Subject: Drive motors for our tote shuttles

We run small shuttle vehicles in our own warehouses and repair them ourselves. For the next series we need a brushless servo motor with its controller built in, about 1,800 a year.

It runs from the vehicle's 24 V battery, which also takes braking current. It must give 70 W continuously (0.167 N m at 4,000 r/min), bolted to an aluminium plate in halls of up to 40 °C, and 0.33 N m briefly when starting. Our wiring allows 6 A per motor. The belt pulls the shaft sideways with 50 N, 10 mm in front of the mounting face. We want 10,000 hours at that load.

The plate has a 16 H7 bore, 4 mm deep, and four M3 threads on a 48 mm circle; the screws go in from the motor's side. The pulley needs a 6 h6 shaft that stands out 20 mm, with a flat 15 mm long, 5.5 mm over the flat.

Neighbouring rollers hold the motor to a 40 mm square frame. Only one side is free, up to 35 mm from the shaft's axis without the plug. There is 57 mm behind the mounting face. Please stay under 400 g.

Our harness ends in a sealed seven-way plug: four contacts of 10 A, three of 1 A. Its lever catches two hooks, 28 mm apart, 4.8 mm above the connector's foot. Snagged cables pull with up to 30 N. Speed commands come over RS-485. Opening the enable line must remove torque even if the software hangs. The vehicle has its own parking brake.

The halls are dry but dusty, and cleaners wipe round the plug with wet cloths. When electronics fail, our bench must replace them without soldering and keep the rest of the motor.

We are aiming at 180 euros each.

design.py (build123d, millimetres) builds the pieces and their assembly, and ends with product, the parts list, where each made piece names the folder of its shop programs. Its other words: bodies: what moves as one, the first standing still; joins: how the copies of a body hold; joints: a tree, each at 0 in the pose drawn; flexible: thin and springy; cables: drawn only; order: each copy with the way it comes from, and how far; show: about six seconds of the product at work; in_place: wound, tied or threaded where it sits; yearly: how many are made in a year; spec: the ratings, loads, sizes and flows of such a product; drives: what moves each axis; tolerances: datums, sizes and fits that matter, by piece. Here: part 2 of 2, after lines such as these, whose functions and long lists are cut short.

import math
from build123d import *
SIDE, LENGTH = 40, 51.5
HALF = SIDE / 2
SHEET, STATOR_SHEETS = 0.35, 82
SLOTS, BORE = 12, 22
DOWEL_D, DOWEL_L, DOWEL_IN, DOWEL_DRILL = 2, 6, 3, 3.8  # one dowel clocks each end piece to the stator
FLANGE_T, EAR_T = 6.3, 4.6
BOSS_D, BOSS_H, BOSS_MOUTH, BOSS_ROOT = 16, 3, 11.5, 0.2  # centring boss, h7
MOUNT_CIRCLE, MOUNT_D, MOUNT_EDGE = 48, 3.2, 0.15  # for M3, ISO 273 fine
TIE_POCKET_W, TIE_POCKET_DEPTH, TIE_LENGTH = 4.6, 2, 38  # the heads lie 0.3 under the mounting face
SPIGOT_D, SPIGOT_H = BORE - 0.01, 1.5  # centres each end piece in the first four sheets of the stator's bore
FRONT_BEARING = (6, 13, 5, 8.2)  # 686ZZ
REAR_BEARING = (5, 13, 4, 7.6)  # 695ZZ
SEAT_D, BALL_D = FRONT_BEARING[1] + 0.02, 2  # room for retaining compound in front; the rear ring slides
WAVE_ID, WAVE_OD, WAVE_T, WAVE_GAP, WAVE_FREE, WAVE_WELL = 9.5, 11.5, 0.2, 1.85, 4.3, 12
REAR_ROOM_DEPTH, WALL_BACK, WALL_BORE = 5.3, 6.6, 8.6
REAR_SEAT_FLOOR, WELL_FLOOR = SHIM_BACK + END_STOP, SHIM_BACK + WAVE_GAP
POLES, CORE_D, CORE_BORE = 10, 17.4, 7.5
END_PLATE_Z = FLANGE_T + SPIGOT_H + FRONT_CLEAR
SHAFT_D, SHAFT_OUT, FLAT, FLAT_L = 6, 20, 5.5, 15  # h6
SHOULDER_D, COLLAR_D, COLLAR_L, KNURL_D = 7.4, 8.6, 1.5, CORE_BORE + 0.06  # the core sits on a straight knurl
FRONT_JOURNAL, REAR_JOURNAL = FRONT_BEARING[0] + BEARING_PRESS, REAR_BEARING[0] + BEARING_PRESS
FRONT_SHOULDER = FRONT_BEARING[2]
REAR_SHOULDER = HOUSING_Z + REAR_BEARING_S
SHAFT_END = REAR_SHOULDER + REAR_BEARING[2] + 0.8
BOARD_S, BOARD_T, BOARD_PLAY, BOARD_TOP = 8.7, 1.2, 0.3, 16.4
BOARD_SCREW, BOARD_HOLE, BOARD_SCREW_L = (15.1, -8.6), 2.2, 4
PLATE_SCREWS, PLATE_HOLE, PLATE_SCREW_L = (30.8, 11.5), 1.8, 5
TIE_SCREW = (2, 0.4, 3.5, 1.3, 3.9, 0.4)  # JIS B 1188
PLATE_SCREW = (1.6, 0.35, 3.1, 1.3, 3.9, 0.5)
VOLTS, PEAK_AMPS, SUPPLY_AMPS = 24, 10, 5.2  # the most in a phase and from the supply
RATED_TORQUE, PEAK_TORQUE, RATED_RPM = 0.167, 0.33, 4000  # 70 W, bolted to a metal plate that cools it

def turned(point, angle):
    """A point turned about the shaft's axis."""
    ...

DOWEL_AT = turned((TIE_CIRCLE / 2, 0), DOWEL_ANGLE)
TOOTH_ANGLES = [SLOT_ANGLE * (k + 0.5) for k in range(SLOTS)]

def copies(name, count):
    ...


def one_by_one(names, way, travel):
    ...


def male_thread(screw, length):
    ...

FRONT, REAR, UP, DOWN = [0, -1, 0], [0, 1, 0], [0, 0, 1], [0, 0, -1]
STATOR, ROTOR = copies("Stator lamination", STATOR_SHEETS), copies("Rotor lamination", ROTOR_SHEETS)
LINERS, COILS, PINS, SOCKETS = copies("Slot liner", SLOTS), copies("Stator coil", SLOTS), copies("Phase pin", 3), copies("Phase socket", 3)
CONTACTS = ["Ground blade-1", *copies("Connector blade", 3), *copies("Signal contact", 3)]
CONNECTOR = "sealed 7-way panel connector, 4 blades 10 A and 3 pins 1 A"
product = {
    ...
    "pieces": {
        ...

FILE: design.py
        # The stack is bonded to height on a mandrel, and electrocoated as a whole with the bore masked; each sheet lists the coat
        "Stator lamination": {"folder": "stator_lamination", "material": "electrical steel M270-35A", "finish": "#3c3c3a paint"},
        "Slot liner": {"folder": "slot_liner", "material": "PET", "finish": "white plastic", "flexible": True},
        "Coil insulator": {"folder": "coil_insulator", "material": "PBT-GF30", "finish": "white plastic"},
        "Stator coil": {"folder": "stator_coil", "material": "copper", "finish": "copper", "flexible": True},
        "Link ring": {"folder": "link_ring", "material": "FR4", "finish": "green plastic"},
        "Phase pin": {"folder": "phase_pin", "material": "brass C360", "finish": "gold"},
        "Insulating film": {"folder": "insulating_film", "material": "PET", "finish": "white plastic"},
        "Pin sleeve": {"bought": "PTFE sleeving 1.05 x 1.8", "material": "PTFE", "finish": "white plastic", "grams": 0.02},
        "Shaft": {"folder": "shaft", "material": "stainless steel 420", "finish": "stainless steel"},
        "Rotor end plate": {"folder": "rotor_end_plate", "material": "stainless steel 304", "finish": "stainless steel"},
        "Rotor lamination": {"folder": "rotor_lamination", "material": "electrical steel M400-50A", "finish": "steel"},
        "Rotor magnet": {"bought": f"NdFeB ring magnet N42SH, radial, {POLES} poles, nickel plated", "material": "NdFeB", "finish": "nickel", "grams": 18.5},
        "Rotor sleeve": {"folder": "rotor_sleeve", "material": "stainless steel 304", "finish": "stainless steel"},
        "Shim": {"bought": "shim ring 9 x 12.8 x 0.3", "material": "steel", "finish": "steel", "grams": 0.15},
        "Front bearing inner ring": {"bought": "BEARING 686"},
        "Front bearing outer ring": {"bought": "BEARING 686"},
        "Rear bearing inner ring": {"bought": "BEARING 695"},
        "Rear bearing outer ring": {"bought": "BEARING 695"},
        "Wave washer": {"bought": f"crest-to-crest wave spring for a bore of {WAVE_WELL}, {WAVE_FREE} free, 20 N at 1.47 high", "material": "spring steel", "finish": "blackened steel", "grams": 0.16, "flexible": True},
        "Magnet holder": {"folder": "magnet_holder", "material": "brass C360", "finish": "brass"},
        "Encoder magnet": {"bought": "MAGNET 6x2.5"},  # magnetised across its diameter
        "Tie screw": {"bought": "pan head screw M2 x 38 with captive spring washer", "material": "steel", "finish": "nickel", "grams": 0.9, "threads": male_thread(TIE_SCREW, TIE_LENGTH)},
        "Thermal pad": {"folder": "thermal_pad", "material": "silicone", "finish": "grey rubber"},
        "Control board": {"folder": "control_board", "material": "FR4", "finish": "green plastic"},
        "Board screw, thread lock": {"bought": "ISO7045 M2x4"},
        "Phase socket": {"bought": "solder-in receptacle for 1.0 pins, 12 A", "material": "brass", "finish": "gold", "grams": 0.05},
        "Board socket": {"bought": "right-angle socket strip 1 x 9, 2.0 pitch, 3.9 A a way", "material": "PPS-GF40", "finish": "black plastic", "grams": 0.35},
        "Pin header": {"bought": "pin header 1 x 9, 2.0 pitch, 3.9 A a way", "material": "phosphor bronze", "finish": "gold", "grams": 0.25},
        "Connector board": {"folder": "connector_board", "material": "FR4", "finish": "green plastic"},
        "Connector gasket": {"folder": "connector_gasket", "material": "foam", "finish": "black rubber"},
        "Connector body": {"bought": CONNECTOR, "material": "PBT-GF30", "finish": "black plastic", "grams": 2},
        "Connector seal": {"bought": CONNECTOR, "material": "silicone", "finish": "#b5182c rubber", "grams": 0.1},
        "Ground blade": {"bought": CONNECTOR, "material": "brass", "finish": "gold", "grams": 0.07},
        "Connector blade": {"bought": CONNECTOR, "material": "brass", "finish": "gold", "grams": 0.06},
        "Signal contact": {"bought": CONNECTOR, "material": "phosphor bronze", "finish": "gold", "grams": 0.03},
        "Connector plate": {"folder": "connector_plate", "material": "zinc", "finish": "nickel"},
        "Plate screw": {"bought": "pan head screw M1.6 x 5 with captive spring washer", "material": "steel", "finish": "nickel", "grams": 0.15, "threads": male_thread(PLATE_SCREW, PLATE_SCREW_L)},
        "Cover screw, thread lock": {"bought": "ISO10642 M2x6"},
    },
    "bodies": {
        "frame": ["Rear housing-1"],
        "rotor": ["Shaft-1", *ROTOR, "Rotor magnet-1", "Rotor sleeve-1", "Rotor end plate-1", "Front bearing inner ring-1", "Rear bearing inner ring-1", "Magnet holder-1", "Encoder magnet-1"],
    },
    "joints": [{"name": "shaft", "type": "hinge", "on": "frame", "moves": "rotor", "at": [0, 0, HALF], "axis": REAR}],
    "drives": [{"joint": "shaft", "by": ["Stator coil-1", "Rotor magnet-1"], "rated": RATED_TORQUE, "peak": PEAK_TORQUE, "speed": 6 * RATED_RPM, "brake": False}],
    "joins": [
        *[[a, b, "glue"] for a, b in zip(STATOR, STATOR[1:])],
        *[[name, f"Coil insulator-{k}", "glue"] for name in COILS for k in (1, 2)],  # varnish
        *[[liner, coil, "glue"] for liner, coil in zip(LINERS, COILS)],  # varnish
        *[[name, "Link ring-1", "solder"] for name in COILS + PINS],
        *[[name, "Control board-1", "solder"] for name in SOCKETS + ["Board socket-1"]],
        *[[name, "Connector board-1", "solder"] for name in CONTACTS + ["Pin header-1"]],
        ["Dowel-1", "Front flange-1", "glue"],  # retaining compound
        ["Dowel-2", "Rear housing-1", "glue"],
        *[[name, "Shaft-1", "press"] for name in ROTOR + ["Front bearing inner ring-1", "Rear bearing inner ring-1"]],
        *[["Rotor magnet-1", name, "glue"] for name in ROTOR + ["Rotor sleeve-1", "Rotor end plate-1"]],
        ["Magnet holder-1", "Shaft-1", "glue"],
        ["Encoder magnet-1", "Magnet holder-1", "glue"],
        ["Front bearing outer ring-1", "Front flange-1", "glue"],  # retaining compound
        *[[name, "Rear housing-1", "glue"] for name in copies("Thermal pad", 3)],
        ["Pin header-1", "Board socket-1", "press"],
    ],
    # Rails: 24 V from the machine's battery or supply, by two blades, two header pins each and a 7 A fuse.
    # Step-down converters on the control board make 7 V (0.07 A) and from that 3.3 V (0.08 A).
    # The supply gives 3.5 A at rated load, and the controller holds it to 5.2 A: peak torque lasts up to 2,600 r/min.
    # Motor: three half bridges on the control board, by the phase sockets, phase pins and link ring; 5 A crest rated, 10 A peak. No brake, no fan.
    # Winding: 48 turns and 0.155 ohm a phase; rated load gives 9 A/mm2 in the wire and 6 W of copper loss, or 7.5 W when hot.
    # Braking: the current flows back to a battery or to the machine's shunt regulator. Where neither takes it, the controller holds the bus at 29 V
    # and burns up to 23 W in the windings as field current, which stops five times the rotor's inertia from rated speed (2 J) in 0.11 s.
    # The microcontroller's comparator opens the bridges at 32 V, under the surge diode's 33.3 V.
    # Encoder and thermistor: on the control board. Stop: the enable blade switches the gate drivers' supply, past the microcontroller.
    # Signal ground has a resetting fuse of its own. The RS-485 bus is terminated at its two ends, outside the motors.
    # Every connection inside is a plug or a solder joint on a board, so there are no cables.
    "cables": [],
    "order": [
        {"group": "stator", "steps": [
            {"put": STATOR[:1]},
            *one_by_one(STATOR[1:], REAR, 3),
            {"put": LINERS, "from": REAR, "travel": 32},
            {"put": ["Coil insulator-1"], "from": FRONT, "travel": 6},
            {"put": ["Coil insulator-2"], "from": REAR, "travel": 6},
            {"put": COILS, "in_place": "wound"},
            {"put": ["Link ring-1"], "from": REAR, "travel": 6},
            {"put": PINS, "from": REAR, "travel": 6},
            {"put": ["Insulating film-1"], "from": REAR, "travel": 10},
            {"put": copies("Pin sleeve", 3), "from": REAR, "travel": 10},
        ]},
        {"group": "rotor", "steps": [
            {"put": ["Shaft-1"]},
            *one_by_one(["Rotor end plate-1", *ROTOR], REAR, 35),
            {"put": ["Rotor magnet-1"], "from": REAR, "travel": 35},
            {"put": ["Rotor sleeve-1"], "from": REAR, "travel": 35},
            {"put": ["Front bearing inner ring-1", "Front bearing outer ring-1"], "from": FRONT, "travel": 30},
            {"put": ["Rear bearing inner ring-1", "Rear bearing outer ring-1"], "from": REAR, "travel": 8},
            {"put": ["Magnet holder-1"], "from": REAR, "travel": 6},
            {"put": ["Encoder magnet-1"], "from": REAR, "travel": 5},
        ]},
        {"group": "controller", "steps": [
            {"put": ["Control board-1"]},
            {"put": ["Board socket-1"], "from": REAR, "travel": 5},
            {"put": SOCKETS, "from": FRONT, "travel": 5},
        ]},
        {"group": "flange", "steps": [
            {"put": ["Front flange-1"]},
            {"put": ["Dowel-1"], "from": REAR, "travel": 6},
        ]},
        {"group": "connector", "steps": [
            {"put": ["Connector board-1"]},
            {"put": ["Pin header-1"], "from": DOWN, "travel": 5},
            {"put": ["Connector body-1", "Connector seal-1", *CONTACTS], "from": UP, "travel": 5},
        ]},
        {"put": ["Rear housing-1"]},
        {"put": ["Dowel-2"], "from": FRONT, "travel": 6},
        *one_by_one(["Wave washer-1", "Shim-1"], FRONT, 10),
        {"put": ["@stator"], "from": FRONT, "travel": 20},
        {"put": ["@rotor"], "from": FRONT, "travel": 45},
        {"put": ["@flange"], "from": FRONT, "travel": 32},
        {"put": copies("Tie screw", 4), "from": FRONT, "travel": 45},
        {"put": copies("Thermal pad", 3), "from": REAR, "travel": 15},
        {"put": ["@controller"], "from": REAR, "travel": 15},
        {"put": copies("Board screw, thread lock", 3), "from": REAR, "travel": 15},
        {"put": ["Connector gasket-1"], "from": UP, "travel": 8},
        {"put": ["@connector"], "from": UP, "travel": 18},
        {"put": ["Connector plate-1"], "from": UP, "travel": 12},
        {"put": copies("Plate screw", 4), "from": UP, "travel": 12},
        *one_by_one(["Cover gasket-1", "Rear cover-1"], REAR, 8),
        {"put": copies("Cover screw, thread lock", 4), "from": REAR, "travel": 8},
    ],
    "show": [
        {"move": {"shaft": 180}, "seconds": 1},
        {"move": {"shaft": -90}, "seconds": 1},
        {"move": {"shaft": 1440}, "seconds": 4, "steady": True},
    ],
    "tolerances": {
        "Front flange": {"general": "ISO 2768-mK", "datums": [[HALF - 0.5, 0, FLANGE_T], [SEAT_D / 2, 0, FRONT_BEARING[2] / 2]], "features": [
            {"at": [SEAT_D / 2, 0, FRONT_BEARING[2] / 2], "size": [0, 0.012], "ra": 0.8},
            {"at": [SPIGOT_D / 2, 0, FLANGE_T], "size": "h7", "position": 0.025},
            {"at": [BOSS_D / 2, 0, -BOSS_H / 2], "size": "h7", "position": 0.04},
            {"at": [(BOSS_MOUTH + SEAT_D) / 4, 0, 0], "place": 0.03},
            {"at": [*DOWEL_AT, FLANGE_T - DOWEL_IN / 2], "size": "H7", "position": 0.05}]},
        "Rear housing": {"general": "ISO 2768-mK", "datums": [[HALF - 0.5, 0, 0], [SEAT_D / 2, 0, REAR_BEARING[2] / 2]], "features": [
            {"at": [SEAT_D / 2, 0, REAR_BEARING[2] / 2], "size": [-0.012, 0], "ra": 0.8},
            {"at": [SPIGOT_D / 2, 0, 0], "size": "h7", "position": 0.025},
            {"at": [(WAVE_WELL + SEAT_D) / 4, 0, REAR_SEAT_FLOOR], "place": 0.03},
            {"at": [(WAVE_WELL + WALL_BORE) / 4, 0, WELL_FLOOR], "place": 0.05},
            {"at": [BOARD_SCREW[0] - BOARD_HOLE, BOARD_SCREW[1], BOARD_S], "place": 0.05},
            {"at": [*DOWEL_AT, DOWEL_IN / 2], "size": "H7", "position": 0.05}]},
        # With the widest bore and the thinnest spigot, the rotor runs 0.06 off centre in its gap of 0.35
        "Stator lamination": {"general": "ISO 2768-fK", "features": [{"at": [*turned((BORE / 2, 0), TOOTH_ANGLES[0]), SHEET / 2], "size": [0, 0.06]}]},
        "Shaft": {"general": "ISO 2768-mK", "datums": [[(SHAFT_D + SHOULDER_D) / 4, 0, FRONT_SHOULDER]], "features": [
            {"at": [(KNURL_D + COLLAR_D) / 4, 0, END_PLATE_Z], "place": 0.05},
            {"at": [(REAR_JOURNAL + SHOULDER_D) / 4, 0, REAR_SHOULDER], "place": 0.05},
            {"at": [0, SHAFT_D / 2, -SHAFT_OUT / 2], "size": "h6", "ra": 0.4},
            {"at": [0, REAR_JOURNAL / 2, SHAFT_END - 1.5], "size": "js5", "position": 0.01, "ra": 0.4}]},
    },
    "spec": {
        "size": [SIDE, LENGTH + SHAFT_OUT, None], "grams": 320, "volts": VOLTS, "watts": 90, "rpm": RATED_RPM,
        "mates": [["Front flange-1", f"PCD {MOUNT_CIRCLE}"]],
        "loads": [{"joint": "shaft", "newton_metres": PEAK_TORQUE}, {"on": "Shaft-1", "newtons": 50, "way": DOWN, "at": [0, -SHAFT_OUT / 2, HALF]}],
    },
}
